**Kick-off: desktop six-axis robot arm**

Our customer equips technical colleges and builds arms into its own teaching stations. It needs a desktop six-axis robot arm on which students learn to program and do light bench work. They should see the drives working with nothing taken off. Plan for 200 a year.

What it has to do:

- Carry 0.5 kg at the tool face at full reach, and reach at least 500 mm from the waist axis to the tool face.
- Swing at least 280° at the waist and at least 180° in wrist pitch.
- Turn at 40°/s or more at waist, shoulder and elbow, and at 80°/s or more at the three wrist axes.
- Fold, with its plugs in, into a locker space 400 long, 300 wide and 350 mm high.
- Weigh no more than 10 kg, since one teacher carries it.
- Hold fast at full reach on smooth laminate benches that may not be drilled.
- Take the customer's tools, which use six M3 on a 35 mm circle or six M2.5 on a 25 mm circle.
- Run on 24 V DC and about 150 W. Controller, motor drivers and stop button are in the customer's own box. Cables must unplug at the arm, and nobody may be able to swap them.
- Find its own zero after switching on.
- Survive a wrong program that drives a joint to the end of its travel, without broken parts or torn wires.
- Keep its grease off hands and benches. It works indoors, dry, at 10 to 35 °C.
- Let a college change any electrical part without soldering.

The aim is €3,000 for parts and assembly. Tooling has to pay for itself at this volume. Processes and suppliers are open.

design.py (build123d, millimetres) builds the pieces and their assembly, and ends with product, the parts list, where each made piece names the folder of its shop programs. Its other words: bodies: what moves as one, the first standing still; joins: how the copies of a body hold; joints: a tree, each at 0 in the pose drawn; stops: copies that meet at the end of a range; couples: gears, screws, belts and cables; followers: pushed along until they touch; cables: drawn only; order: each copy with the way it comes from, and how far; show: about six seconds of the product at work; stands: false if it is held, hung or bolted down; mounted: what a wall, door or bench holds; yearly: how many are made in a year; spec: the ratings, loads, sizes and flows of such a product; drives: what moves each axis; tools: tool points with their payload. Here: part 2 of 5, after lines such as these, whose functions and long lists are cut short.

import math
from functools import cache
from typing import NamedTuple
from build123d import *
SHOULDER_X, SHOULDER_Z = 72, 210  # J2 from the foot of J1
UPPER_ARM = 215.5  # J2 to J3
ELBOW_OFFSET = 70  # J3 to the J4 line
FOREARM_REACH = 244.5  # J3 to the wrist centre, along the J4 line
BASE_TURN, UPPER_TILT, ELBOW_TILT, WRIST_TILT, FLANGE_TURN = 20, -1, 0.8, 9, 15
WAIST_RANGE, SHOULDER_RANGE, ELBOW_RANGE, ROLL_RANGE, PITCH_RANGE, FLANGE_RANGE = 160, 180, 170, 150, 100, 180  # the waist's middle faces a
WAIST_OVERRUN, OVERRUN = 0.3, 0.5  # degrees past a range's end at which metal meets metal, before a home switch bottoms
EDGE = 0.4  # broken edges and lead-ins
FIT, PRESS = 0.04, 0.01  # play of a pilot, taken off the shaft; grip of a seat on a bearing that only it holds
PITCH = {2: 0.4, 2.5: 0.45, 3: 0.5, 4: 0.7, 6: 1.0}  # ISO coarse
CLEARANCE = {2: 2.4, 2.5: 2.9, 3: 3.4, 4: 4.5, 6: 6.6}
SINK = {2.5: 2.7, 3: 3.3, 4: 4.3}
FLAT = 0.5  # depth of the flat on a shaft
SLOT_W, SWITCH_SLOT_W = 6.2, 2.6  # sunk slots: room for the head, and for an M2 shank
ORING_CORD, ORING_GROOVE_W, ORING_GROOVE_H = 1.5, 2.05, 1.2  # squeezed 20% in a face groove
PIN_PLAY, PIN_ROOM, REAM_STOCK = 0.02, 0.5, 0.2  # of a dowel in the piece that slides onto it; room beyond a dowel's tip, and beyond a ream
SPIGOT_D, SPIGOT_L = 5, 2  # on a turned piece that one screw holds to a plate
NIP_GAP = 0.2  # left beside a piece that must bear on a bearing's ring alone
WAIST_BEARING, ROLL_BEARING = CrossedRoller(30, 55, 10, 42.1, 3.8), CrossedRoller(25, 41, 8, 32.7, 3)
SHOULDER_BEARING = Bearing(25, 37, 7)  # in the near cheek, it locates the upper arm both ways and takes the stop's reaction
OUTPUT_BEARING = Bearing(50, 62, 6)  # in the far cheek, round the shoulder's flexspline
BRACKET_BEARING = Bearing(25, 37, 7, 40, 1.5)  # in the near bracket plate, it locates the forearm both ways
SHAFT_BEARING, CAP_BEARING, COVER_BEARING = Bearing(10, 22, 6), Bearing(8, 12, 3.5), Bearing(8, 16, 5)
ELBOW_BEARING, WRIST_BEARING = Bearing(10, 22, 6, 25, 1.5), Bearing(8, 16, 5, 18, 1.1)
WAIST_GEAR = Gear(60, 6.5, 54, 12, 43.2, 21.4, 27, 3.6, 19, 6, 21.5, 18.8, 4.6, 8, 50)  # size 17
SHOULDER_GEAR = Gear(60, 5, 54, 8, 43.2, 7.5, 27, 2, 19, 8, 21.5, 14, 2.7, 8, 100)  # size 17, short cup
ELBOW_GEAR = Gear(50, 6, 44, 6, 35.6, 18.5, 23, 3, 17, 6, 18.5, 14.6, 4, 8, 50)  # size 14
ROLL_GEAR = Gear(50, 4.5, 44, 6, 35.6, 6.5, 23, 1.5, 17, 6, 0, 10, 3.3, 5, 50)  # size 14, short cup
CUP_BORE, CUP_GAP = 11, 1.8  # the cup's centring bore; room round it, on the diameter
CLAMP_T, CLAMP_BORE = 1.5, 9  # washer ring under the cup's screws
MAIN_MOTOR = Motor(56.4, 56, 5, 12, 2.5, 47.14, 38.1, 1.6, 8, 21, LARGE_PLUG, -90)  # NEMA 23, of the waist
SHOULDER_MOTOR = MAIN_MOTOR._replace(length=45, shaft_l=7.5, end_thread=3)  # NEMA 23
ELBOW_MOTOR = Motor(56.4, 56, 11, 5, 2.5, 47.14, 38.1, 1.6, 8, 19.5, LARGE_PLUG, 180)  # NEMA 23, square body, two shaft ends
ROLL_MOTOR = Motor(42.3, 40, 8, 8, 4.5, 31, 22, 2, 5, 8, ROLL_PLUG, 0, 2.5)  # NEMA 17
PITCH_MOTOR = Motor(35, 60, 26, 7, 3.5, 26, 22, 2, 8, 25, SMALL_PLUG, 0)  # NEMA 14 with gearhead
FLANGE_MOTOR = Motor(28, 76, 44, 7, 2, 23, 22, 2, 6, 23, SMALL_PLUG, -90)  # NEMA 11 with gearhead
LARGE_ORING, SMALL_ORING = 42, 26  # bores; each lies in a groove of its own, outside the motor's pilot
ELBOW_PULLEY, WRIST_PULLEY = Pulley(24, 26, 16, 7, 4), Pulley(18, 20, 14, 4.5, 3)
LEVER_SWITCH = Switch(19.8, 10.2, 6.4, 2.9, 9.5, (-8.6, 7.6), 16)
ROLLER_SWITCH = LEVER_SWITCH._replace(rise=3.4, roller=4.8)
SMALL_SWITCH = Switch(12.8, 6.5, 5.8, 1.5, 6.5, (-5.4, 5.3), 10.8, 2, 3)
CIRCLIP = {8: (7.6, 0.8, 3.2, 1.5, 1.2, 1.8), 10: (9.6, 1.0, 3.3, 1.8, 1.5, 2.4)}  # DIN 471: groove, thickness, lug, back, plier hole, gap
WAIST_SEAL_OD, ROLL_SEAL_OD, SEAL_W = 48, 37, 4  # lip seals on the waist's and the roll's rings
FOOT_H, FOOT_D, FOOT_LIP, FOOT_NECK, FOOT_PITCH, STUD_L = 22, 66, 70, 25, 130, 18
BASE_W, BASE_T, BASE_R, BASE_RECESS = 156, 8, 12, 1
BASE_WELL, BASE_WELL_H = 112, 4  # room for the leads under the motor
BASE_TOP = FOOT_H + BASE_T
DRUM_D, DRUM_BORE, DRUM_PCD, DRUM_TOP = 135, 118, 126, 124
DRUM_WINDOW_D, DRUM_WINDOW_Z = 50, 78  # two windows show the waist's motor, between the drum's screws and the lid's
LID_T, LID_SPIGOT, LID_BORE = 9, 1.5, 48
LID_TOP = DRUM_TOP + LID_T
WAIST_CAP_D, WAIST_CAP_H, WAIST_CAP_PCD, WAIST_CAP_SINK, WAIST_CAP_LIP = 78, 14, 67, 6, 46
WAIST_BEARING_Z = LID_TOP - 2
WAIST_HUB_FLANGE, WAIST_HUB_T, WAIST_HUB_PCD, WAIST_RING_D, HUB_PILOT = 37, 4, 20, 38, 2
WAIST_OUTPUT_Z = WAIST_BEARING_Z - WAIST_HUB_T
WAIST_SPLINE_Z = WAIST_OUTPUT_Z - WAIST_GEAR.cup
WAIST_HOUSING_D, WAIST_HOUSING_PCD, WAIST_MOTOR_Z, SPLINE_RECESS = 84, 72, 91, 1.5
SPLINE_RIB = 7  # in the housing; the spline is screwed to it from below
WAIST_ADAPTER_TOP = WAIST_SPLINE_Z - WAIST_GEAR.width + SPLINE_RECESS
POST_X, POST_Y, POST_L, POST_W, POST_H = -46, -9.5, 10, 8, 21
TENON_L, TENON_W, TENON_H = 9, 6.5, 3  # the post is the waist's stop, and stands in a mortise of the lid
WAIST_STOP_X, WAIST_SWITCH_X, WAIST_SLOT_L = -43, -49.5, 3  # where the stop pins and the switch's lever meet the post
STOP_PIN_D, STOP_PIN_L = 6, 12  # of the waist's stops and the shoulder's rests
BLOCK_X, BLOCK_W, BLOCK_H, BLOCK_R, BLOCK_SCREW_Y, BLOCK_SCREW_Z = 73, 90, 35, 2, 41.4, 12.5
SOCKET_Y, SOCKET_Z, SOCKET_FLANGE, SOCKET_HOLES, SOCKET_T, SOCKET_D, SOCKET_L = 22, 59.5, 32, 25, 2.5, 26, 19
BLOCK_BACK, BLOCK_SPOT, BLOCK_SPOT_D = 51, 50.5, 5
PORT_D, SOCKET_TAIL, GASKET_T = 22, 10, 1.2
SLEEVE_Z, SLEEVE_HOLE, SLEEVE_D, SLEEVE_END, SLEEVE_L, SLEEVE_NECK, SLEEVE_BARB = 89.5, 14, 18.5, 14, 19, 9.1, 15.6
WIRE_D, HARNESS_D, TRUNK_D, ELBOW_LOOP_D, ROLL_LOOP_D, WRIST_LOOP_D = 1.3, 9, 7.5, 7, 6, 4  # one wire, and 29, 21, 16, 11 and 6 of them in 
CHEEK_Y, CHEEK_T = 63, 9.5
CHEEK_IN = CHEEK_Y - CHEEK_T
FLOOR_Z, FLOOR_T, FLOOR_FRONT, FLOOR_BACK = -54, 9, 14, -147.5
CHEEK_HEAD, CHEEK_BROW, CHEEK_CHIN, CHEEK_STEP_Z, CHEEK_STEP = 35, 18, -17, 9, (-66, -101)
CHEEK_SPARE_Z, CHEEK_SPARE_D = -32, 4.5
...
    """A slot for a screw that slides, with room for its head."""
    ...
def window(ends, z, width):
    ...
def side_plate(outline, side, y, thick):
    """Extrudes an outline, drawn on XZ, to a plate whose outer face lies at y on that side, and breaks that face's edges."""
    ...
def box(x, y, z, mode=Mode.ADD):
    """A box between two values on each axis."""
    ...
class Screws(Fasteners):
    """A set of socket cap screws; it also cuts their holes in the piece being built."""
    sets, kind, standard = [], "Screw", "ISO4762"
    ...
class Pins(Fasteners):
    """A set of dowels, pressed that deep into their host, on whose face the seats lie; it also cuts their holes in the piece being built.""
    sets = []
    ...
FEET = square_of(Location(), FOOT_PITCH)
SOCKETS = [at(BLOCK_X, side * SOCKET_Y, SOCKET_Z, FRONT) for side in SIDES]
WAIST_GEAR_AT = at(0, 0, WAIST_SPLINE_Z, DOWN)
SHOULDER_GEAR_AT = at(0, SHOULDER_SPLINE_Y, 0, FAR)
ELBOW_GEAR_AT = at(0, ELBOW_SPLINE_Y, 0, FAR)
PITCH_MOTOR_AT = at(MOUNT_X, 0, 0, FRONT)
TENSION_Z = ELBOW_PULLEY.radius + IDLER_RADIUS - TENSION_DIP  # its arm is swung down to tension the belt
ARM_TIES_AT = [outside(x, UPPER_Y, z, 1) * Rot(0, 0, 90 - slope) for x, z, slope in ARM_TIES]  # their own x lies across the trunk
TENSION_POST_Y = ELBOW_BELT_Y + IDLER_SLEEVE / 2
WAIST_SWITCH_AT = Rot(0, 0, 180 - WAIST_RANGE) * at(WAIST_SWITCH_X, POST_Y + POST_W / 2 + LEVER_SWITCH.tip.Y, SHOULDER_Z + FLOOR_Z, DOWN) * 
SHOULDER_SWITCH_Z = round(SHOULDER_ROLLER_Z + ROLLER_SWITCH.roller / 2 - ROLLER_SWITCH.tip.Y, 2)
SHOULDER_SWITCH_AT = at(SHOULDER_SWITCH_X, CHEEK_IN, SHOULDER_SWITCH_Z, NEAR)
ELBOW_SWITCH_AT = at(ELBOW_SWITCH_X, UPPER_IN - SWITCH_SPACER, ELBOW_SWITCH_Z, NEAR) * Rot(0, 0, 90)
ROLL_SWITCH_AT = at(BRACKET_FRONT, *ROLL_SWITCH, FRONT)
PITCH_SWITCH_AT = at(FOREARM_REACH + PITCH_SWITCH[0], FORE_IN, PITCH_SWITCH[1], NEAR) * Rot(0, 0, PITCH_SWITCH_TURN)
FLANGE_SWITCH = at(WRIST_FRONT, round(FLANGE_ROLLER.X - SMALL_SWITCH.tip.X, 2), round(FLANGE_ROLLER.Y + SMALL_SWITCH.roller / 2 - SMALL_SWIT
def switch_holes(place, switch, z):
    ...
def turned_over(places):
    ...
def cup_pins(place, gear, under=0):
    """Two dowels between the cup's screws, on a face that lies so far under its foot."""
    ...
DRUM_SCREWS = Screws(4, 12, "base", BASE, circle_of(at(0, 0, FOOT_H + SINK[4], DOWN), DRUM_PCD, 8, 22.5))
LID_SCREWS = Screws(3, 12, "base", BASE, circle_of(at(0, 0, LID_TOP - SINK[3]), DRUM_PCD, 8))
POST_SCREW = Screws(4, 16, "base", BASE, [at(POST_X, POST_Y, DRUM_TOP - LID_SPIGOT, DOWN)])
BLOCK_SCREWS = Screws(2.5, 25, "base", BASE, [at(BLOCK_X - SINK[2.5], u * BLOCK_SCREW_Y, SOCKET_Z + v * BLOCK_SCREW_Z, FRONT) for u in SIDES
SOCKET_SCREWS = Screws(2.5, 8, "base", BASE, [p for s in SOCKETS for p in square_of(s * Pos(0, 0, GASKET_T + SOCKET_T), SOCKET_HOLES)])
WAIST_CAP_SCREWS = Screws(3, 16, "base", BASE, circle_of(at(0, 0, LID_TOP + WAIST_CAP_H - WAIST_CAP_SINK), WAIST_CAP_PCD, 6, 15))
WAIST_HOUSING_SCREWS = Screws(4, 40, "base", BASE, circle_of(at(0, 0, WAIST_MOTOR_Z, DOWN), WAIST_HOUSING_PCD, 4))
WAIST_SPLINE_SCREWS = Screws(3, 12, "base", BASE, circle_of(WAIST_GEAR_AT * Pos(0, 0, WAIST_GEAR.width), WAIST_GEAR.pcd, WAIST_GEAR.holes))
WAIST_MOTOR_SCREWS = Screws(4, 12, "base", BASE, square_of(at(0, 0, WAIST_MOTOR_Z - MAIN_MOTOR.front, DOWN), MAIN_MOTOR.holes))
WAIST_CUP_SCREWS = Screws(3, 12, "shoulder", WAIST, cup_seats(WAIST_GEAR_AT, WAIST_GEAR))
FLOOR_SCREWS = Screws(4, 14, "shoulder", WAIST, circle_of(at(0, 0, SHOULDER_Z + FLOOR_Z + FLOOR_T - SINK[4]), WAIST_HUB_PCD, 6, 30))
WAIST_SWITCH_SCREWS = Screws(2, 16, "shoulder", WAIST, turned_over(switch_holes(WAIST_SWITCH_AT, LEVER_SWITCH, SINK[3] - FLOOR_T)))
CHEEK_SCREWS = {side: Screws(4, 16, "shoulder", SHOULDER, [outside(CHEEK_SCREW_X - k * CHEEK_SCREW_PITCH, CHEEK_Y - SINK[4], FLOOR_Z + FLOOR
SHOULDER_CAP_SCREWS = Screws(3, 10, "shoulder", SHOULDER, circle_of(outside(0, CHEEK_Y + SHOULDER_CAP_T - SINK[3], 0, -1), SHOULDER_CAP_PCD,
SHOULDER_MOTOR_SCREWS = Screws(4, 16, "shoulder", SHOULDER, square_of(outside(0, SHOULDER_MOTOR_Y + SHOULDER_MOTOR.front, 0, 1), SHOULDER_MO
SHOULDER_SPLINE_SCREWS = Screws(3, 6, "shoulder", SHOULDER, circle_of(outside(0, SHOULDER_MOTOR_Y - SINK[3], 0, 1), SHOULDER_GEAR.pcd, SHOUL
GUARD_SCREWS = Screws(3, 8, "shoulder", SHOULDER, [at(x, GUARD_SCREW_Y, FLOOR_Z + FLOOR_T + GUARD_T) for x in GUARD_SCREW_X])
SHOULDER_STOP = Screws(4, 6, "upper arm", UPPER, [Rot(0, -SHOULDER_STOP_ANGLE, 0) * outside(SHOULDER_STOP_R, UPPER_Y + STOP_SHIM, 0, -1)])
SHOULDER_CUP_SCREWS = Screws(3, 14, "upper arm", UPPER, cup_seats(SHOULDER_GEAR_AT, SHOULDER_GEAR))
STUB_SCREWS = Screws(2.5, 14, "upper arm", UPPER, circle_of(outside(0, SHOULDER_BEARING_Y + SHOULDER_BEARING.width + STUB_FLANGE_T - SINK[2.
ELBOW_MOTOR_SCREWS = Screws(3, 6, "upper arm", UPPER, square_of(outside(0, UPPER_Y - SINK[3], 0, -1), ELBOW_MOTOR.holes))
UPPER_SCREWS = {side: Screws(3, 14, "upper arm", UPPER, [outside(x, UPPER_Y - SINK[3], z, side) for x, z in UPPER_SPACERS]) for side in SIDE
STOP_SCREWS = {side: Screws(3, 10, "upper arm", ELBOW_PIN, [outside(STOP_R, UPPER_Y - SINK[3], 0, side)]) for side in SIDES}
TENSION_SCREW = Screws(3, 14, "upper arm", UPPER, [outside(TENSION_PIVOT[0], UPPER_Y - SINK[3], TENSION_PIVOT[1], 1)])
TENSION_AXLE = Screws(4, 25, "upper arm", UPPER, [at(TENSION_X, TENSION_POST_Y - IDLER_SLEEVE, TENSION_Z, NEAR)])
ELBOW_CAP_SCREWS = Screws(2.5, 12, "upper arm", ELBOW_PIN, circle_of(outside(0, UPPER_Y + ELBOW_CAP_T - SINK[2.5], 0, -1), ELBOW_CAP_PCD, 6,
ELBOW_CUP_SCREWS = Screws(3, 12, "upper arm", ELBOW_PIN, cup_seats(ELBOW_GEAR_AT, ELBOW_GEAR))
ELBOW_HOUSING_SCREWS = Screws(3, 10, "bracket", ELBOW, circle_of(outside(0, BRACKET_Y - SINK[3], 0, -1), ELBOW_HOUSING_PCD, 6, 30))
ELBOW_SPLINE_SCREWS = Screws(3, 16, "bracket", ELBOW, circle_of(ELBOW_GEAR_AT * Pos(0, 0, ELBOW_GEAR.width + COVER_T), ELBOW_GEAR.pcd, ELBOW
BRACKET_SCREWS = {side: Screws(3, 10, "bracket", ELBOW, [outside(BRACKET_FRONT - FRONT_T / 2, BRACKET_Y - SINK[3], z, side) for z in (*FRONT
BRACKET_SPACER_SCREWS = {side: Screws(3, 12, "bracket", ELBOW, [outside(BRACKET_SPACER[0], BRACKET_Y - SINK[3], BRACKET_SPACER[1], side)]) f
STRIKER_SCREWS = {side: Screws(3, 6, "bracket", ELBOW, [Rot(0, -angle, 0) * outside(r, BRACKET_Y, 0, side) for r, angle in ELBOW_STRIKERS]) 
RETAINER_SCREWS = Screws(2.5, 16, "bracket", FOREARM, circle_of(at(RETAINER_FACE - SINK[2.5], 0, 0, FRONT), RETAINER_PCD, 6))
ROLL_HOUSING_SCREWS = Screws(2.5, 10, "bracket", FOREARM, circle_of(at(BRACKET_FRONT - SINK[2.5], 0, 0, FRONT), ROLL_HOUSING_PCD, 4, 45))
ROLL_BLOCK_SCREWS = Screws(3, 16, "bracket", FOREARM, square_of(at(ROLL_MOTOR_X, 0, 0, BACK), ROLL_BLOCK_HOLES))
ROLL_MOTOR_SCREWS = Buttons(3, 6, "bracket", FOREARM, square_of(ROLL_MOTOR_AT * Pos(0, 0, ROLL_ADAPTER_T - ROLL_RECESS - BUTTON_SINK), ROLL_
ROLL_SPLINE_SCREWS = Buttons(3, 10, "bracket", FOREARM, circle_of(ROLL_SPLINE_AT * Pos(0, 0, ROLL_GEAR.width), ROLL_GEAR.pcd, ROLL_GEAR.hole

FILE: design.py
PITCH_MOTOR_SCREWS = Screws(3, 12, "forearm", FOREARM, square_of(PITCH_MOTOR_AT * Pos(0, 0, MOUNT_T), PITCH_MOTOR.holes))
IDLER_BLOCK_SCREWS = Screws(3, 10, "forearm", FOREARM, [outside(x, FORE_Y + IDLER_BLOCK_T - SINK[3], 0, -1) for x in IDLER_SCREWS])
PITCH_SWITCH_SCREWS = Screws(2, 12, "forearm", FOREARM, turned_over(switch_holes(PITCH_SWITCH_AT, ROLLER_SWITCH, SINK[3] - FORE_T)))
WRIST_STUB_SCREWS = {side: Screws(2.5, 8, "wrist", WRIST, circle_of(outside(0, WRIST_W / 2 + WRIST_STUB_T - SINK[2.5], 0, side), WRIST_STUB_PCD, 3)) for side in SIDES}
FLANGE_MOTOR_SCREWS = Screws(2.5, 8, "wrist", WRIST, square_of(at(WRIST_FRONT - SINK[2.5], 0, 0, FRONT), FLANGE_MOTOR.holes))
HANGER_SCREW_SET = Screws(2.5, 10, "wrist", WRIST, [at(x, y, -WRIST_H / 2 - HANGER_T, DOWN) for x, y in HANGER_SCREWS])
FLANGE_SWITCH_SCREWS = Screws(2, 10, "wrist", WRIST, switch_holes(FLANGE_SWITCH, SMALL_SWITCH, SMALL_SWITCH.thick))
FLANGE_CAM = at(FLANGE_SCREW_X, 0, -CAM_SEAT, DOWN)
FLANGE_SET_SCREW = at(FLANGE_SCREW_X, FLAT - FLANGE_MOTOR.shaft / 2 - 5, 0, NEAR)  # on the shaft's flat
NUTS_AT = [*(SHOULDER * p for p in switch_holes(SHOULDER_SWITCH_AT, ROLLER_SWITCH, ROLLER_SWITCH.thick)),
           *(ELBOW_PIN * p for p in switch_holes(ELBOW_SWITCH_AT, LEVER_SWITCH, LEVER_SWITCH.thick)),
           *(FOREARM * p for p in switch_holes(PITCH_SWITCH_AT, ROLLER_SWITCH, ROLLER_SWITCH.thick)),
           *(WAIST * p for p in switch_holes(WAIST_SWITCH_AT, LEVER_SWITCH, LEVER_SWITCH.thick)),
           *(ELBOW * p * Rot(0, 0, 90) for p in turned_over(switch_holes(ROLL_SWITCH_AT, ROLLER_SWITCH, NUT_SLOT_H - FRONT_T)))]

# ---------------------------------------------------------------- dowels and stop pins, all in blind holes
WAIST_ENDS = (WAIST_OVERRUN, -2 * WAIST_RANGE - WAIST_OVERRUN)
REST_SLOPE = math.radians(UPPER_TILT - OVERRUN)
REST_X = round(0.4 * STOP_PIN_D - (FLOOR_Z + FLOOR_T + REST_H + UPPER_END / math.cos(REST_SLOPE)) / math.tan(REST_SLOPE), 1)  # the plates touch the rear rim of each pin's top
PITCH_STOP_ANGLE = PITCH_RANGE + OVERRUN + meeting_angle(PITCH_STOP_R, PITCH_STOP_R, 3)
SHOULDER_HUB_BACK = UPPER_Y - SHOULDER_HUB_PILOT_L
WAIST_CUP_PINS = Pins(3, 10, 6.6, "Waist hub", "shoulder", WAIST, cup_pins(WAIST_GEAR_AT, WAIST_GEAR))
WAIST_STOPS = Pins(STOP_PIN_D, STOP_PIN_L, 6, "Shoulder floor", "shoulder", WAIST,
                   [Rot(0, 0, BASE_TURN - end) * at(WAIST_STOP_X, POST_Y - side * (POST_W + STOP_PIN_D) / 2, SHOULDER_Z + FLOOR_Z, DOWN) for side, end in zip(SIDES, WAIST_ENDS)])
SHOULDER_RESTS = Pins(STOP_PIN_D, STOP_PIN_L, STOP_PIN_L - REST_H, "Shoulder floor", "shoulder", SHOULDER, [at(REST_X, side * (UPPER_Y - UPPER_T / 2), FLOOR_Z + FLOOR_T) for side in SIDES])
CHEEK_PINS = {side: Pins(4, 12, 7, "Shoulder floor", "shoulder", SHOULDER, [outside(x, CHEEK_IN, FLOOR_Z + FLOOR_T / 2, side) for x in CHEEK_PIN_X]) for side in SIDES}
SHOULDER_CUP_PINS = Pins(3, 10, 4.7, "Far upper plate", "upper arm", UPPER, cup_pins(SHOULDER_GEAR_AT, SHOULDER_GEAR, OUTPUT_BEARING_Y - SHOULDER_HUB_BACK))
ELBOW_CUP_PINS = Pins(3, 8, 5.2, "Elbow cap", "upper arm", ELBOW_PIN, cup_pins(ELBOW_GEAR_AT, ELBOW_GEAR))
BRACKET_PINS = {side: Pins(3, 10, 5.5, "Front plate", "bracket", ELBOW, [outside(BRACKET_FRONT - FRONT_T / 2, BRACKET_IN, z, side) for z in FRONT_PIN_Z]) for side in SIDES}
ROLL_STOP = Pins(3, 6, 3.7, "Roll retainer", "bracket", FOREARM, [at(RETAINER_FACE, 0, -ROLL_STOP_R, FRONT)])
ROOT_PINS = {side: Pins(3, 8, 4.5, "Root plate", "forearm", FOREARM, [outside(ROOT_X + ROOT_T / 2, FORE_IN, k * ROOT_PIN_Z, side) for k in SIDES]) for side in SIDES}
MOUNT_PINS = {side: Pins(3, 8, 4.5, "Motor mount", "forearm", FOREARM, [outside(MOUNT_X + MOUNT_T / 2, FORE_IN, 0, side)]) for side in SIDES}
PITCH_STOPS = Pins(3, 8, 4, "Far forearm plate", "forearm", FOREARM, [Pos(FOREARM_REACH, 0, 0) * Rot(0, side * PITCH_STOP_ANGLE, 0) * at(PITCH_STOP_R, FORE_IN, 0, NEAR) for side in SIDES])
PITCH_STRIKER = Pins(3, 8, 4, "Wrist block", "wrist", WRIST, [outside(PITCH_STOP_R, WRIST_W / 2, 0, 1)])


# ================================================================ made pieces: base
def make_base_plate():
    with BuildPart() as plate:
        with BuildSketch(Plane.XY.offset(FOOT_H)):
            RectangleRounded(BASE_W, BASE_W, BASE_R)
        extrude(amount=BASE_T)
        chamfer(plate.faces().sort_by(Axis.Z)[-1].edges(), EDGE)
        drill([at(0, 0, BASE_TOP)], DRUM_D + 0.1, BASE_RECESS)  # centres the drum
        drill([at(0, 0, BASE_TOP)], BASE_WELL, BASE_WELL_H)
        drill([p * Pos(0, 0, BASE_TOP) for p in FEET], CLEARANCE[6], BASE_T)
        DRUM_SCREWS.sunk()
    return plate.part


def make_drum():
    bottom = BASE_TOP - BASE_RECESS
    with BuildPart() as drum:
        turned("Z", (DRUM_BORE, bottom, EDGE), (DRUM_D, bottom, EDGE), (DRUM_D, DRUM_TOP, EDGE), (DRUM_BORE, DRUM_TOP, EDGE))
        DRUM_SCREWS.tapped()
        LID_SCREWS.tapped()
        drill(SOCKETS, PORT_D, BLOCK_X / 2)
        drill([at(BLOCK_X, 0, SLEEVE_Z, FRONT)], SLEEVE_HOLE, BLOCK_X / 2)
        drill([at(-DRUM_D, 0, DRUM_WINDOW_Z, BACK), at(0, -DRUM_D, DRUM_WINDOW_Z, NEAR)], DRUM_WINDOW_D, DRUM_D)
        drill(BLOCK_SCREWS.places(), BLOCK_SPOT_D, BLOCK_X - SINK[2.5] - BLOCK_SPOT)  # spot faces, which start the drill
        drill(BLOCK_SCREWS.places(), 2.5, BLOCK_X / 2)
    return drum.part


def make_lid():
    under = DRUM_TOP - LID_SPIGOT
    with BuildPart() as lid:
        turned("Z", (LID_BORE, DRUM_TOP), (WAIST_HOUSING_D, DRUM_TOP), (WAIST_HOUSING_D, under, EDGE), (DRUM_BORE - FIT, under, EDGE), (DRUM_BORE - FIT, DRUM_TOP),
               (DRUM_D, DRUM_TOP, EDGE), (DRUM_D, LID_TOP, EDGE), (WAIST_BEARING.od, LID_TOP, EDGE), (WAIST_BEARING.od, WAIST_BEARING_Z), (LID_BORE, WAIST_BEARING_Z))
        LID_SCREWS.sunk()
        WAIST_CAP_SCREWS.tapped_through()
        WAIST_HOUSING_SCREWS.tapped_through()
        POST_SCREW.clear()
        with BuildSketch(Plane.XY.offset(LID_TOP)):  # the post's mortise
            with Locations((POST_X, POST_Y)):
                SlotOverall(TENON_L + FIT, TENON_W + FIT)
        extrude(amount=-TENON_H - 0.5, mode=Mode.SUBTRACT)
    return lid.part


def make_waist_cap():  # it stands clear of the lid, so that its screws nip the bearing's split ring
    foot, top, lip = LID_TOP + NIP_GAP, LID_TOP + WAIST_CAP_H, WAIST_BEARING_Z + WAIST_BEARING.width
    with BuildPart() as cap:
        turned("Z", (WAIST_BEARING.od, foot, EDGE), (WAIST_CAP_D, foot, EDGE), (WAIST_CAP_D, top, EDGE), (WAIST_SEAL_OD, top, EDGE), (WAIST_SEAL_OD, top - SEAL_W), (WAIST_CAP_LIP, top - SEAL_W),
               (WAIST_CAP_LIP, lip), (WAIST_BEARING.od, lip))
        WAIST_CAP_SCREWS.sunk()
    return cap.part


def make_waist_housing():
    d, bore, rib = WAIST_HOUSING_D - FIT, WAIST_GEAR.teeth_d + CUP_GAP, WAIST_SPLINE_Z + SPLINE_RIB
    with BuildPart() as housing:
        turned("Z", (WAIST_GEAR.od, WAIST_ADAPTER_TOP, EDGE), (d, WAIST_ADAPTER_TOP, EDGE), (d, DRUM_TOP, EDGE), (WAIST_GEAR.od, DRUM_TOP, EDGE), (WAIST_GEAR.od, rib), (bore, rib, EDGE),
               (bore, WAIST_SPLINE_Z), (WAIST_GEAR.od, WAIST_SPLINE_Z))
        WAIST_SPLINE_SCREWS.tapped_through()
        WAIST_HOUSING_SCREWS.clear()
    return housing.part


def make_waist_adapter():  # the spline centres it, and its recess clears the spline's screws
    floor, pilot = WAIST_ADAPTER_TOP - SPLINE_RECESS - SINK[3], MAIN_MOTOR.pilot + FIT
    with BuildPart() as adapter:
        turned("Z", (pilot, WAIST_MOTOR_Z, 0.3), (WAIST_HOUSING_D, WAIST_MOTOR_Z, EDGE), (WAIST_HOUSING_D, WAIST_ADAPTER_TOP, EDGE), (WAIST_GEAR.od, WAIST_ADAPTER_TOP, EDGE),
               (WAIST_GEAR.od, floor), (pilot, floor))
        ring_groove(at(0, 0, WAIST_MOTOR_Z, DOWN), LARGE_ORING)
        WAIST_MOTOR_SCREWS.tapped_through()
        WAIST_HOUSING_SCREWS.clear()
    return adapter.part


def make_waist_hub():
    nose, top, d = WAIST_OUTPUT_Z - WAIST_GEAR.boss_t + 0.6, SHOULDER_Z + FLOOR_Z + HUB_PILOT, WAIST_BEARING.bore
    with BuildPart() as hub:
        turned("Z", (0, nose), (CUP_BORE - FIT, nose, EDGE), (CUP_BORE - FIT, WAIST_OUTPUT_Z), (WAIST_HUB_FLANGE, WAIST_OUTPUT_Z, EDGE), (WAIST_HUB_FLANGE, WAIST_BEARING_Z, EDGE),
               (d, WAIST_BEARING_Z), (d, top, EDGE), (0, top))
        WAIST_CUP_SCREWS.tapped()
        WAIST_CUP_PINS.pressed()
        FLOOR_SCREWS.tapped()
    return hub.part


def spacer_ring(bore, d, length):
    """A plain ring that slides on a shaft or a screw."""
    with BuildPart() as ring:
        turned("Z", (bore + 0.1, 0), (d, 0), (d, length), (bore + 0.1, length))
    return ring.part


def seal_ring(bore, d, length):
    """A ring that nips a bearing's inner ring, and on which a lip seal runs."""
    with BuildPart() as ring:
        turned("Z", (bore + FIT, 0), (d, 0, EDGE), (d, length, EDGE), (bore + FIT, length))
    return ring.part


def make_waist_ring():  # the floor bears on it alone, and clears the hub's end
    return seal_ring(WAIST_BEARING.bore, WAIST_RING_D, SHOULDER_Z + FLOOR_Z - WAIST_BEARING_Z - WAIST_BEARING.width)


def clamp_ring(gear):
    with BuildPart() as ring:
        with BuildSketch():
            Circle(gear.boss / 2 + 0.25)
            Circle(CLAMP_BORE / 2, mode=Mode.SUBTRACT)
            with PolarLocations(gear.boss_pcd / 2, gear.boss_holes):
                Circle(CLEARANCE[3] / 2, mode=Mode.SUBTRACT)
        extrude(amount=CLAMP_T)
    return ring.part


def make_waist_clamp_ring():
    return clamp_ring(WAIST_GEAR)


def make_shoulder_clamp_ring():  # its pilot centres the cup on the hub
    d, pilot = SHOULDER_GEAR.boss + 0.5, CUP_BORE - FIT / 2
    with BuildPart() as ring:
        turned("Z", (0, -CLAMP_PILOT_L), (pilot, -CLAMP_PILOT_L, EDGE), (pilot, 0), (d, 0), (d, CLAMP_T), (0, CLAMP_T))
        drill(circle_of(at(0, 0, CLAMP_T), SHOULDER_GEAR.boss_pcd, SHOULDER_GEAR.boss_holes), CLEARANCE[3], CLAMP_T)
    return ring.part


def make_small_clamp_ring():
    return clamp_ring(ELBOW_GEAR)


def make_home_post():
    with BuildPart() as post:
        with Locations((POST_X, POST_Y, LID_TOP)):
            Box(POST_L, POST_W, POST_H, align=STAND)
        with BuildSketch(Plane.XY.offset(LID_TOP)):
            with Locations((POST_X, POST_Y)):
                SlotOverall(TENON_L, TENON_W)
        extrude(amount=-TENON_H)
        chamfer(post.faces().sort_by(Axis.Z)[0].edges(), EDGE)
        POST_SCREW.tapped()
    return post.part


def make_connector_block():
    with BuildPart() as block:
        with BuildSketch(Plane.YZ.offset(BLOCK_X)):
            with Locations((0, SOCKET_Z)):
                RectangleRounded(BLOCK_W, BLOCK_H, BLOCK_R)
        extrude(amount=-BLOCK_X / 2)
        drill([at(0, 0, DRUM_TOP)], DRUM_D, DRUM_TOP)  # saddles the drum
        box((0, BLOCK_BACK), (-BLOCK_W, BLOCK_W), (0, DRUM_TOP), Mode.SUBTRACT)  # a land on each horn
        drill(SOCKETS, PORT_D, BLOCK_X / 2)
        BLOCK_SCREWS.sunk()
        places = sorted(SOCKET_SCREWS.places(), key=lambda place: abs(place.position.Y))
        drill(places[:4], SOCKET_SCREWS.d, BLOCK_X / 2)  # through, where the block is thin
        tap(places[4:], SOCKET_SCREWS.d, SOCKET_SCREWS.length + 1)
    return block.part


# ================================================================ shoulder
def channel_line():
    return FilletPolyline(*zip(CHANNEL_X, (HARNESS_SLOT_Y, HARNESS_SLOT_Y, CHANNEL_Y, CHANNEL_Y)), radius=3 * HARNESS_D)


def make_shoulder_floor():
    with BuildPart() as floor:
        with BuildSketch(Plane.XY.offset(FLOOR_Z)):
            with Locations(((FLOOR_FRONT + FLOOR_BACK) / 2, 0)):
                Rectangle(FLOOR_FRONT - FLOOR_BACK, 2 * CHEEK_IN)
            with Locations((SHOULDER_SWITCH_X, CHEEK_IN)):  # room for the shoulder's switch
                RectangleRounded(FLOOR_NOTCH[0], 2 * FLOOR_NOTCH[1], 4.5, mode=Mode.SUBTRACT)
            window(HARNESS_SLOT, HARNESS_SLOT_Y, HARNESS_SLOT_W)
        extrude(amount=FLOOR_T)
        seat(at(-SHOULDER_X, 0, FLOOR_Z, DOWN), WAIST_BEARING.bore + FIT, HUB_PILOT + 2 * NIP_GAP)
        with BuildSketch(Plane.XY.offset(FLOOR_Z + FLOOR_T)):  # the harness's channel
            with BuildLine():
                channel_line()
                offset(amount=CHANNEL_W / 2)
            make_face()
        extrude(amount=-CHANNEL_H, mode=Mode.SUBTRACT)
        for x, y in FLOOR_TIES:
            drill(pair_of(at(x, y, FLOOR_Z, DOWN) * Rot(0, 0, 90), HARNESS_D + TIE_T), TIE_HOLE, FLOOR_T)
        GUARD_SCREWS.tapped_through()
        FLOOR_SCREWS.sunk(SHOULDER)
        for place in WAIST_SWITCH_SCREWS.places(SHOULDER, SINK[3]):
            sunk_slot(place * Rot(0, 0, 90), WAIST_SLOT_L, SWITCH_SLOT_W, FLOOR_T)
        WAIST_STOPS.pressed(SHOULDER)
        SHOULDER_RESTS.pressed()
        for side in SIDES:
            CHEEK_SCREWS[side].tapped()
            CHEEK_PINS[side].pressed()
    return floor.part


def make_cable_guard():  # bent from sheet
    (back, front), floor, inner, toe = GUARD_X, FLOOR_Z + FLOOR_T, GUARD_Y - GUARD_T, GUARD_Y - GUARD_FOOT
    with BuildPart() as guard:
        with BuildSketch(Plane.YZ.offset(back)) as section:
            Polygon((toe, floor), (GUARD_Y, floor), (GUARD_Y, GUARD_HEAD), (inner, GUARD_HEAD), (inner, floor + GUARD_T), (toe, floor + GUARD_T), align=None)
            for corner, radius in (((GUARD_Y, floor), 2 * GUARD_T), ((inner, floor + GUARD_T), GUARD_T)):
                fillet(section.vertices().sort_by_distance(corner)[0], radius)
        extrude(amount=GUARD_HEAD - back)
        with BuildSketch(Plane.XZ) as outline:
            Polygon((back, floor), (front, floor), (front, floor + GUARD_R), (GUARD_HEAD, -GUARD_HEAD), (GUARD_HEAD, GUARD_HEAD), (back, GUARD_HEAD), align=None)
            fillet(outline.vertices().filter_by_position(Axis.Y, floor + 1, 2 * GUARD_HEAD), GUARD_R)
        extrude(amount=-GUARD_Y, mode=Mode.INTERSECT)
        GUARD_SCREWS.clear()
    return guard.part


def cheek_outline():
    with BuildSketch(Plane.XZ) as outline:
        with BuildLine():
            Polyline((CHEEK_BROW, CHEEK_HEAD), (-CHEEK_BROW, CHEEK_HEAD), (CHEEK_STEP[0], CHEEK_STEP_Z), (CHEEK_STEP[1], CHEEK_STEP_Z), (FLOOR_BACK, CHEEK_CHIN),
                     (FLOOR_BACK, FLOOR_Z), (FLOOR_FRONT, FLOOR_Z), (CHEEK_HEAD, CHEEK_CHIN), (CHEEK_HEAD, CHEEK_BROW))
            RadiusArc((CHEEK_HEAD, CHEEK_BROW), (CHEEK_BROW, CHEEK_HEAD), -math.hypot(CHEEK_HEAD, CHEEK_BROW))
        make_face()
    return outline.sketch

def make_near_cheek():
    with BuildPart() as cheek:
        side_plate(cheek_outline(), -1, CHEEK_Y, CHEEK_T)
        seat(outside(0, CHEEK_Y, 0, -1), SHOULDER_BEARING.od, CHEEK_Y - SHOULDER_BEARING_Y)
        drill([outside(0, CHEEK_Y, 0, -1)], BEARING_LIP, CHEEK_T)
        drill([outside(0, CHEEK_Y, CHEEK_SPARE_Z, -1)], CHEEK_SPARE_D, CHEEK_T)
        with BuildSketch(Plane.XZ.offset(CHEEK_IN)):  # the stop screw's track
            with BuildLine(mode=Mode.PRIVATE):
                track = CenterArc((0, 0), SHOULDER_STOP_R, SHOULDER_TRACK_END, SHOULDER_TRACK_START - SHOULDER_TRACK_END)
            SlotArc(track, SHOULDER_TRACK_W)
        extrude(amount=SHOULDER_TRACK_H, mode=Mode.SUBTRACT)
        CHEEK_SCREWS[-1].sunk()
        CHEEK_PINS[-1].sliding()
        SHOULDER_CAP_SCREWS.tapped_through()
    return cheek.part


def make_far_cheek():
    with BuildPart() as cheek:
        side_plate(cheek_outline(), 1, CHEEK_Y, CHEEK_T)
        seat(at(0, CHEEK_IN, 0, NEAR), OUTPUT_BEARING.od - PRESS, OUTPUT_BEARING_Y + OUTPUT_BEARING.width - CHEEK_IN)
        seat(outside(0, CHEEK_Y, 0, 1), SHOULDER_GEAR.od, CHEEK_T)
        seat(outside(LEAD_HOLE[0], CHEEK_Y, LEAD_HOLE[1], 1), LEAD_HOLE_D, CHEEK_T)
        sunk_slot(outside(SHOULDER_SWITCH_X, CHEEK_Y, SHOULDER_SWITCH_Z, 1), SHOULDER_SLOT_L, SWITCH_SLOT_W, CHEEK_T)
        CHEEK_SCREWS[1].sunk()
        CHEEK_PINS[1].sliding()
        SHOULDER_MOTOR_SCREWS.tapped()
        drill(SHOULDER_MOTOR_SCREWS.places(), 4 - PITCH[4], CHEEK_Y)  # the core holes go through
    return cheek.part


def make_shoulder_adapter():  # the spline centres it on the cheek, and it centres the motor
    inner, outer = at(0, CHEEK_Y, 0, NEAR), outside(0, SHOULDER_MOTOR_Y, 0, 1)
    with BuildPart() as adapter:
        with BuildSketch(Plane(outer)):
            RectangleRounded(SHOULDER_ADAPTER, SHOULDER_ADAPTER, SHOULDER_ADAPTER_R)
        extrude(amount=-SHOULDER_ADAPTER_T)
        seat(inner, SHOULDER_GEAR.od, SPLINE_RECESS)
        with BuildSketch(Plane(inner)):  # blunts the ends of the four pads
            for turn in (0, 90):
                Rectangle(SHOULDER_ADAPTER, SHOULDER_ADAPTER_GAP, rotation=turn)
        extrude(amount=-SPLINE_RECESS, mode=Mode.SUBTRACT)
        drill([inner], SHOULDER_GEAR.teeth_d + CUP_GAP, SPLINE_RECESS + 1)
        drill([outer], PILOT_RING_D, SHOULDER_ADAPTER_T)
        drill([outer], PILOT_RING_D + 2 * ORING_GROOVE_W, ORING_GROOVE_H)  # the pilot ring is the inner wall of the O-ring's groove
        SHOULDER_SPLINE_SCREWS.sunk()
        SHOULDER_MOTOR_SCREWS.clear()
    return adapter.part


def make_pilot_ring():  # it stays on the motor
    bore, d = SHOULDER_MOTOR.pilot + FIT / 2, PILOT_RING_D - FIT / 2
    with BuildPart() as ring:
        turned("Z", (bore, 0, 0.3), (d, 0), (d, PILOT_RING_L, EDGE), (bore, PILOT_RING_L))
    return ring.part


def make_shoulder_cap():
    face, nose, d = -CHEEK_Y - SHOULDER_CAP_T, -SHOULDER_BEARING_Y - SHOULDER_BEARING.width, SHOULDER_BEARING.od - FIT
    with BuildPart() as cap:
        turned("Y", (SHOULDER_CAP_BORE, face, EDGE), (SHOULDER_CAP_D, face, EDGE), (SHOULDER_CAP_D, -CHEEK_Y), (d, -CHEEK_Y), (d, nose, 0.3), (CAP_NOSE_BORE, nose),
               (CAP_NOSE_BORE, -CHEEK_Y - CAP_RECESS), (SHOULDER_CAP_BORE, -CHEEK_Y - CAP_RECESS))
        SHOULDER_CAP_SCREWS.sunk()
        drill(circle_of(at(0, face, 0, NEAR), CAP_HOLE_PCD, 6), CAP_HOLE_D, SHOULDER_CAP_T)
    return cap.part


def make_shoulder_stub():  # it stands clear of the plate, so that its screws nip the bearing's inner ring
    neck, step, end, d = -SHOULDER_BEARING_Y - SHOULDER_BEARING.width, -UPPER_Y - NIP_GAP, STUB_PILOT_L - UPPER_Y, SHOULDER_BEARING.bore
    with BuildPart() as stub:
        turned("Y", (SHAFT_PASS, neck - STUB_FLANGE_T), (STUB_FLANGE, neck - STUB_FLANGE_T, EDGE), (STUB_FLANGE, neck), (d, neck), (d, step, EDGE),
               (STUB_PILOT - FIT, step), (STUB_PILOT - FIT, end, EDGE), (SHAFT_PASS, end))
        STUB_SCREWS.sunk()
    return stub.part


def make_shoulder_ring():
    return spacer_ring(SHOULDER_BEARING.bore, STUB_FLANGE + 0.4, SHOULDER_BEARING_Y - UPPER_Y)


def make_shoulder_hub():  # a steel dish round the flexspline, and the journal of the output bearing
    step, end, d, pilot = UPPER_Y + NIP_GAP, OUTPUT_BEARING_Y + OUTPUT_BEARING.width, OUTPUT_BEARING.bore, SHOULDER_HUB_PILOT - FIT / 2
    dish = SHOULDER_GEAR.teeth_d + CUP_GAP
    with BuildPart() as hub:
        turned("Y", (CUP_BORE, SHOULDER_HUB_BACK), (pilot, SHOULDER_HUB_BACK, EDGE), (pilot, step), (d, step), (d, end, EDGE), (dish, end), (dish, OUTPUT_BEARING_Y, 1), (CUP_BORE, OUTPUT_BEARING_Y, EDGE))
        SHOULDER_CUP_SCREWS.clear()
        drill(turned_over(SHOULDER_CUP_PINS.places()), SHOULDER_CUP_PINS.d + PIN_PLAY, SHOULDER_CUP_PINS.out)
    return hub.part


# ================================================================ upper arm
def elbow_end(top):
    """The round end of an upper arm plate, from its top edge to its lower one."""
    start = (math.sqrt(UPPER_END**2 - top**2) - UPPER_ARM, top)
    ThreePointArc(start, (-UPPER_ARM - UPPER_END, 0), (-UPPER_ARM, -UPPER_END))
    return start


def spigot_seats(side):
    """Reamed seats in a plate's inner face: the spacers' spigots put the two plates' bores in line."""
    ream([at(x, side * UPPER_IN, z, (0, -side, 0)) for x, z in (*UPPER_SPACERS, (STOP_R - UPPER_ARM, 0))], SPIGOT_D, SPIGOT_L + PIN_ROOM)


def make_near_upper_plate():
    half, corner = ELBOW_MOTOR.side / 2, ELBOW_MOTOR.side / 2 - ELBOW_MOTOR.corner / 2
    with BuildPart() as plate:
        with BuildSketch(Plane.XZ, mode=Mode.PRIVATE) as outline:
            with BuildLine():
                start = elbow_end(UPPER_TOP)
                Polyline((-UPPER_ARM, -UPPER_END), (UPPER_NECK[1], -UPPER_END), (UPPER_NECK[0], -half), (corner, -half), (half, -corner), (half, corner), (corner, half),
                         (UPPER_NECK[0], half), (UPPER_NECK[1], UPPER_TOP), start)
            make_face()
            fillet([v for v in outline.vertices() if v.X == UPPER_NECK[1] or v.X == UPPER_NECK[0]], UPPER_BLEND)
            fillet(outline.vertices().sort_by_distance((*start, 0))[0], BRACKET_R + 0.5)
            window(UPPER_WINDOW, UPPER_WINDOW_Z, UPPER_WINDOW_W)
        side_plate(outline.sketch, -1, UPPER_Y, UPPER_T)
        box((-half - 0.1, UPPER_END), (ELBOW_MOTOR_BACK, 0), (-UPPER_END, UPPER_END), Mode.SUBTRACT)  # rebate for the motor
        seat(outside(0, UPPER_Y, 0, -1), STUB_PILOT, UPPER_T)
        seat(outside(-UPPER_ARM, UPPER_Y, 0, -1), BRACKET_BEARING.bore + FIT, UPPER_T)
        STUB_SCREWS.tapped_through()
        SHOULDER_STOP.tapped_through()
        ELBOW_MOTOR_SCREWS.sunk()
        UPPER_SCREWS[-1].sunk()
        STOP_SCREWS[-1].sunk(UPPER)
        spigot_seats(-1)
        ELBOW_CAP_SCREWS.tapped_through(UPPER)
    return plate.part


def make_far_upper_plate():
    heel, neck = (UPPER_HEEL, -UPPER_END), (UPPER_NECK[1], UPPER_TOP)
    low, high = tangent(heel, UPPER_NOSE, 1), tangent(neck, UPPER_NOSE, -1)
    with BuildPart() as plate:
        with BuildSketch(Plane.XZ, mode=Mode.PRIVATE) as outline:
            with BuildLine():
                start = elbow_end(UPPER_HUMP)
                Polyline((-UPPER_ARM, -UPPER_END), heel, low)
                ThreePointArc(low, (UPPER_NOSE, 0), high)
                Polyline(high, neck, (UPPER_HUMP_X[0], UPPER_TOP), (UPPER_HUMP_X[1], UPPER_HUMP), start)
            make_face()
            fillet([v for v in outline.vertices() if min(abs(v.X - x) for x in (*UPPER_HUMP_X, start[0], neck[0])) < 0.01], UPPER_BLEND)
            window(UPPER_WINDOW, UPPER_WINDOW_Z, UPPER_WINDOW_W)
        side_plate(outline.sketch, 1, UPPER_Y, UPPER_T)
        seat(outside(0, UPPER_Y, 0, 1), SHOULDER_HUB_PILOT, SHOULDER_HUB_PILOT_L)
        seat(at(-UPPER_ARM, UPPER_IN, 0, NEAR), ELBOW_BEARING.flange + 1, UPPER_T - ELBOW_BEARING.width + ELBOW_BEARING.flange_t)
        seat(outside(-UPPER_ARM, UPPER_Y, 0, 1), ELBOW_BEARING.od - PRESS, UPPER_T)
        sunk_slot(outside(TENSION_PIVOT[0], UPPER_Y, TENSION_PIVOT[1], 1), TENSION_SLOT_L, CLEARANCE[3], UPPER_T)
        for side in SIDES:
            sunk_slot(outside(ELBOW_SWITCH_X + 1.4 - UPPER_ARM, UPPER_Y, ELBOW_SWITCH_Z + side * LEVER_SWITCH.holes / 2, 1), ELBOW_SLOT_L, SWITCH_SLOT_W, UPPER_T)
        for place in ARM_TIES_AT:
            with BuildSketch(Plane(place)):
                SlotCenterToCenter(TRUNK_D + TIE_T, ARM_TIE_RECESS_W)
            extrude(amount=-ARM_TIE_RECESS_H, mode=Mode.SUBTRACT)
            drill(pair_of(place, TRUNK_D + TIE_T), TIE_HOLE, UPPER_T)
        SHOULDER_CUP_SCREWS.tapped_through()
        SHOULDER_CUP_PINS.pressed()
        UPPER_SCREWS[1].sunk()
        STOP_SCREWS[1].sunk(UPPER)
        spigot_seats(1)
    return plate.part


def spacer(d, length, thread):
    """A round spacer along z, tapped at both ends."""
    with BuildPart() as rod:
        turned("Z", (0, -length / 2), (d, -length / 2, EDGE), (d, length / 2, EDGE), (0, length / 2))
        tap([at(0, 0, side * length / 2, (0, 0, side)) for side in SIDES], thread, SPACER_THREAD)
    return rod.part


def make_upper_spacer():
    end, spigot = UPPER_IN + SPIGOT_L, SPIGOT_D - FIT
    half = [(0, end), (spigot, end, 0.3), (spigot, UPPER_IN), (UPPER_SPACER_D, UPPER_IN, EDGE)]
    with BuildPart() as rod:
        turned("Z", *half, *[(c[0], -c[1], *c[2:]) for c in reversed(half)])
        tap([at(0, 0, side * end, (0, 0, side)) for side in SIDES], 3, SPACER_THREAD)
    return rod.part


def make_elbow_stop():
    with BuildPart() as stop:
        turned("Z", (3, -SPIGOT_L), (SPIGOT_D - FIT, -SPIGOT_L, 0.3), (SPIGOT_D - FIT, 0), (STOP_D, 0), (STOP_D, STOP_L, EDGE), (3, STOP_L))
    return stop.part


def make_tensioner_arm():
    ends = Vector(*TENSION_PIVOT), Vector(TENSION_X, TENSION_Z)
    with BuildPart() as arm:
        with BuildSketch(Plane.XZ.offset(-UPPER_IN)):
            SlotCenterPoint((ends[0] + ends[1]) / 2, ends[0], TENSION_ARM_W)
        extrude(amount=TENSION_ARM_T)
        for end, screws in zip(ends, (TENSION_SCREW, TENSION_AXLE)):
            drill([at(end.X, UPPER_IN, end.Y, FAR)], screws.d, TENSION_ARM_T)
    return arm.part


def make_tensioner_post():
    return spacer_ring(CLEARANCE[4] - 0.1, TENSION_POST_D, UPPER_IN - TENSION_ARM_T - TENSION_POST_Y)


# ================================================================ elbow
def make_elbow_cap():
    face, d, nose = -UPPER_Y - ELBOW_CAP_T, BRACKET_BEARING.bore, ELBOW_OUTPUT_Y + ELBOW_GEAR.boss_t - 0.4
    root, relief = d - 1.5 * RING_NUT_PITCH, BRACKET_BEARING_Y - EDGE - NIP_GAP  # the relief ends under the ring's corner
    with BuildPart() as cap:
        turned("Y", (CAP_BEARING.od - PRESS, face, 0.3), (ELBOW_CAP_D, face, EDGE), (ELBOW_CAP_D, -UPPER_Y), (d, -UPPER_Y), (d, relief), (root, relief), (root, relief + THREAD_RELIEF),
               (d, relief + THREAD_RELIEF), (d, ELBOW_OUTPUT_Y, 0.5), (CUP_BORE - FIT, ELBOW_OUTPUT_Y),
               (CUP_BORE - FIT, nose, 0.3), (SHAFT_PASS, nose), (SHAFT_PASS, face + CAP_BEARING.width + 0.5), (CAP_LIP, face + CAP_BEARING.width + 0.5),
               (CAP_LIP, face + CAP_BEARING.width), (CAP_BEARING.od - PRESS, face + CAP_BEARING.width))
        ELBOW_CAP_SCREWS.sunk()
        drill(circle_of(at(0, face, 0, NEAR), ELBOW_GEAR.boss_pcd, 6), ELBOW_CAP_HOLE, ELBOW_OUTPUT_Y - face - SPACER_THREAD)
        ELBOW_CUP_SCREWS.tapped_through()
        ELBOW_CUP_PINS.pressed()
    return cap.part


def make_elbow_cap_ring():
    return spacer_ring(BRACKET_BEARING.bore, CAP_RING_D, UPPER_IN - BRACKET_Y)


def notch_places():
    return circle_of(at(0, 0, RING_NUT_T), RING_NUT_D + NOTCH_D - 2 * NOTCH_DEPTH, NOTCHES)


def make_ring_nut():  # its nose bears on the inner ring alone
    bore = BRACKET_BEARING.bore
    with BuildPart() as nut:
        turned("Z", (bore, 0), (CAP_RING_D, 0), (CAP_RING_D, 0.5), (RING_NUT_D, 0.5), (RING_NUT_D, RING_NUT_T, EDGE), (bore, RING_NUT_T))
        drill(notch_places(), NOTCH_D, NOTCH_H)
    return nut.part


def make_elbow_shaft_ring():
    return spacer_ring(SHAFT_BEARING.bore, SHAFT_RING_D, UPPER_Y - ELBOW_BEARING.width - SHAFT_BEARING_Y - SHAFT_BEARING.width)


def make_elbow_housing():
    nose, mouth, bore = BRACKET_BEARING_Y, ELBOW_SPLINE_Y + ELBOW_GEAR.width + COVER_PILOT, ELBOW_GEAR.teeth_d + CUP_GAP
    with BuildPart() as housing:
        turned("Y", (ELBOW_HOUSING_LIP, nose), (BRACKET_PILOT - FIT, nose, 0.3), (BRACKET_PILOT - FIT, -BRACKET_IN), (ELBOW_HOUSING_D, -BRACKET_IN, EDGE), (ELBOW_HOUSING_D, mouth, EDGE),
               (ELBOW_GEAR.od, mouth, EDGE), (ELBOW_GEAR.od, ELBOW_SPLINE_Y), (bore, ELBOW_SPLINE_Y), (bore, ELBOW_OUTPUT_Y - 1), (ELBOW_HOUSING_LIP, ELBOW_OUTPUT_Y - 1))
        ELBOW_HOUSING_SCREWS.tapped()
        ELBOW_SPLINE_SCREWS.tapped()
    return housing.part


def make_elbow_cover():  # its sealed bearing takes the belt's pull off the wave generator
    face, d, relief = ELBOW_SPLINE_Y + ELBOW_GEAR.width, ELBOW_GEAR.od - FIT, ELBOW_GEAR.teeth_d + CUP_GAP
    top, bore = face + COVER_BOSS_T, COVER_BEARING.od - PRESS
    with BuildPart() as cover:
        turned("Y", (relief, face), (d, face, EDGE), (d, face + COVER_T), (COVER_BOSS, face + COVER_T), (COVER_BOSS, top, EDGE), (bore, top, 0.3), (bore, top - COVER_BEARING.width),
               (COVER_LIP, top - COVER_BEARING.width), (COVER_LIP, face + COVER_RELIEF), (relief, face + COVER_RELIEF))
        ELBOW_SPLINE_SCREWS.clear()
    return cover.part


def circlip_groove(d, start, way):
    """Corners of a DIN 471 groove that begins at start and runs the given way along the shaft."""
    groove, width = CIRCLIP[d][0], way * (CIRCLIP[d][1] + 0.1)
    return (d, start), (groove, start), (groove, start + width), (d, start + width)


def make_elbow_shaft():
    thin, thick = ELBOW_GEAR.bore, SHAFT_BEARING.bore
    with BuildPart() as shaft:
        turned("Y", (0, SHAFT_ENDS[0] + SHAFT_CENTRE / 2), (SHAFT_CENTRE, SHAFT_ENDS[0]), (thin, SHAFT_ENDS[0], 0.8), (thin, SHAFT_COLLAR_Y), (SHAFT_COLLAR, SHAFT_COLLAR_Y, EDGE),
               (SHAFT_COLLAR, SHAFT_BEARING_Y, EDGE), (thick, SHAFT_BEARING_Y), *circlip_groove(thick, UPPER_Y, 1), (thick, SHAFT_ENDS[1], 0.6), (0, SHAFT_ENDS[1]))
        for middle in (ELBOW_SPLINE_Y - ELBOW_GEAR.hub_l / 2, ELBOW_BELT_Y - ELBOW_PULLEY.middle + ELBOW_PULLEY.hub_l / 2):  # flats for the set screws
            box((thin / 2 - FLAT, thin), (middle - SHAFT_FLAT_L / 2, middle + SHAFT_FLAT_L / 2), (-thin, thin), Mode.SUBTRACT)
    return shaft.part


def bracket_plate(side):
    with BuildSketch(Plane.XZ) as outline:
        with BuildLine():
            foot = tangent(BRACKET_HEEL, BRACKET_FRONT, 1)
            Polyline((BRACKET_FRONT, 0), (BRACKET_FRONT, BRACKET_TOP), (BRACKET_PEAK, BRACKET_TOP), BRACKET_HEEL, foot)
            ThreePointArc(foot, (0, -BRACKET_FRONT), (BRACKET_FRONT, 0))
        make_face()
        fillet([v for v in outline.vertices() if v.X in (BRACKET_PEAK, BRACKET_HEEL[0])], BRACKET_R)
        Polygon(*BRACKET_WINDOW, align=None, mode=Mode.SUBTRACT)
        fillet([v for v in outline.vertices() if (v.X, v.Y) in BRACKET_WINDOW], BRACKET_WINDOW_R)
    side_plate(outline.sketch, side, BRACKET_Y, BRACKET_T)
    BRACKET_SCREWS[side].sunk()
    BRACKET_PINS[side].sliding()
    BRACKET_SPACER_SCREWS[side].sunk()
    STRIKER_SCREWS[side].tapped_through()


def make_near_bracket_plate():
    with BuildPart() as plate:
        bracket_plate(-1)
        seat(at(0, -BRACKET_IN, 0, FAR), BRACKET_PILOT, BRACKET_T - BRACKET_BEARING.width + BRACKET_BEARING.flange_t)
        drill([at(0, -BRACKET_IN, 0, FAR)], BRACKET_BEARING.od - PRESS, BRACKET_T)
        ELBOW_HOUSING_SCREWS.sunk()
    return plate.part


def make_far_bracket_plate():
    with BuildPart() as plate:
        bracket_plate(1)
        seat(outside(0, BRACKET_Y, 0, 1), SHAFT_BEARING.od + PIN_PLAY, BRACKET_T - SHAFT_LIP_T)
        drill([outside(0, BRACKET_Y, 0, 1)], SHAFT_LIP, BRACKET_T)
    return plate.part


def make_bracket_spacer():
    return spacer(SPACER_D, 2 * BRACKET_IN, 3)


def make_front_plate():
    with BuildPart() as plate:
        box((FRONT_BACK, BRACKET_FRONT), (-BRACKET_IN, BRACKET_IN), (FRONT_BOTTOM, BRACKET_TOP))
        chamfer(plate.edges().filter_by(Axis.Y).group_by(Axis.Z)[0].sort_by(Axis.X)[0], FRONT_RELIEF)  # clears the elbow's gear housing
        seat(at(BRACKET_FRONT, 0, ELBOW_OFFSET, FRONT), ROLL_BEARING.od, FRONT_T)
        RETAINER_SCREWS.clear(ELBOW)
        ROLL_HOUSING_SCREWS.sunk(ELBOW)
        for place in switch_holes(ROLL_SWITCH_AT, ROLLER_SWITCH, -FRONT_T):
            with BuildSketch(Plane(place)):
                SlotCenterToCenter(ROLL_SLOT_L, SWITCH_SLOT_W, rotation=90)
            extrude(amount=FRONT_T, mode=Mode.SUBTRACT)
            with BuildSketch(Plane(place)):  # the nut's slot runs out of the lower edge
                with Locations((0, -ROLL_SLOT_L)):
                    SlotCenterToCenter(3 * ROLL_SLOT_L + 1, NUT_SLOT_W, rotation=90)
            extrude(amount=NUT_SLOT_H, mode=Mode.SUBTRACT)
        for side in SIDES:
            BRACKET_SCREWS[side].tapped()
            BRACKET_PINS[side].pressed()
    return plate.part


def roll_block(x, thick):
    with BuildSketch(Plane.YZ.offset(x)) as square:
        RectangleRounded(ROLL_BLOCK, ROLL_BLOCK, ROLL_BLOCK_R)
    extrude(square.sketch, thick)


def make_roll_adapter():
    face = at(ROLL_MOTOR_X + ROLL_ADAPTER_T, 0, 0, FRONT)
    with BuildPart() as adapter:
        roll_block(ROLL_MOTOR_X, ROLL_ADAPTER_T)
        seat(face, ROLL_GEAR.od, ROLL_RECESS)
        seat(at(ROLL_MOTOR_X, 0, 0, BACK), ROLL_MOTOR.pilot + FIT, ROLL_ADAPTER_T)
        ring_groove(at(ROLL_MOTOR_X, 0, 0, BACK), SMALL_ORING)
        ROLL_MOTOR_SCREWS.sunk(d=ROLL_MOTOR_SINK_D)
        ROLL_BLOCK_SCREWS.clear()
    return adapter.part


def make_roll_housing():
    back = ROLL_MOTOR_X + ROLL_ADAPTER_T
    with BuildPart() as housing:
        roll_block(back, FRONT_BACK - back)
        with Locations(at(FRONT_BACK, 0, 0, FRONT)):
            Cylinder((ROLL_BEARING.od - FIT) / 2, ROLL_BEARING_X - FRONT_BACK, align=STAND)
        seat(at(back, 0, 0, BACK), ROLL_GEAR.od, ROLL_SPLINE_X - back)
        drill([at(back, 0, 0, BACK)], ROLL_GEAR.teeth_d + CUP_GAP, ROLL_BEARING_X - back)
        ROLL_SPLINE_SCREWS.tapped()
        RETAINER_SCREWS.tapped()
        ROLL_HOUSING_SCREWS.tapped()
        drill(ROLL_BLOCK_SCREWS.places(), 3, FRONT_BACK)
    return housing.part
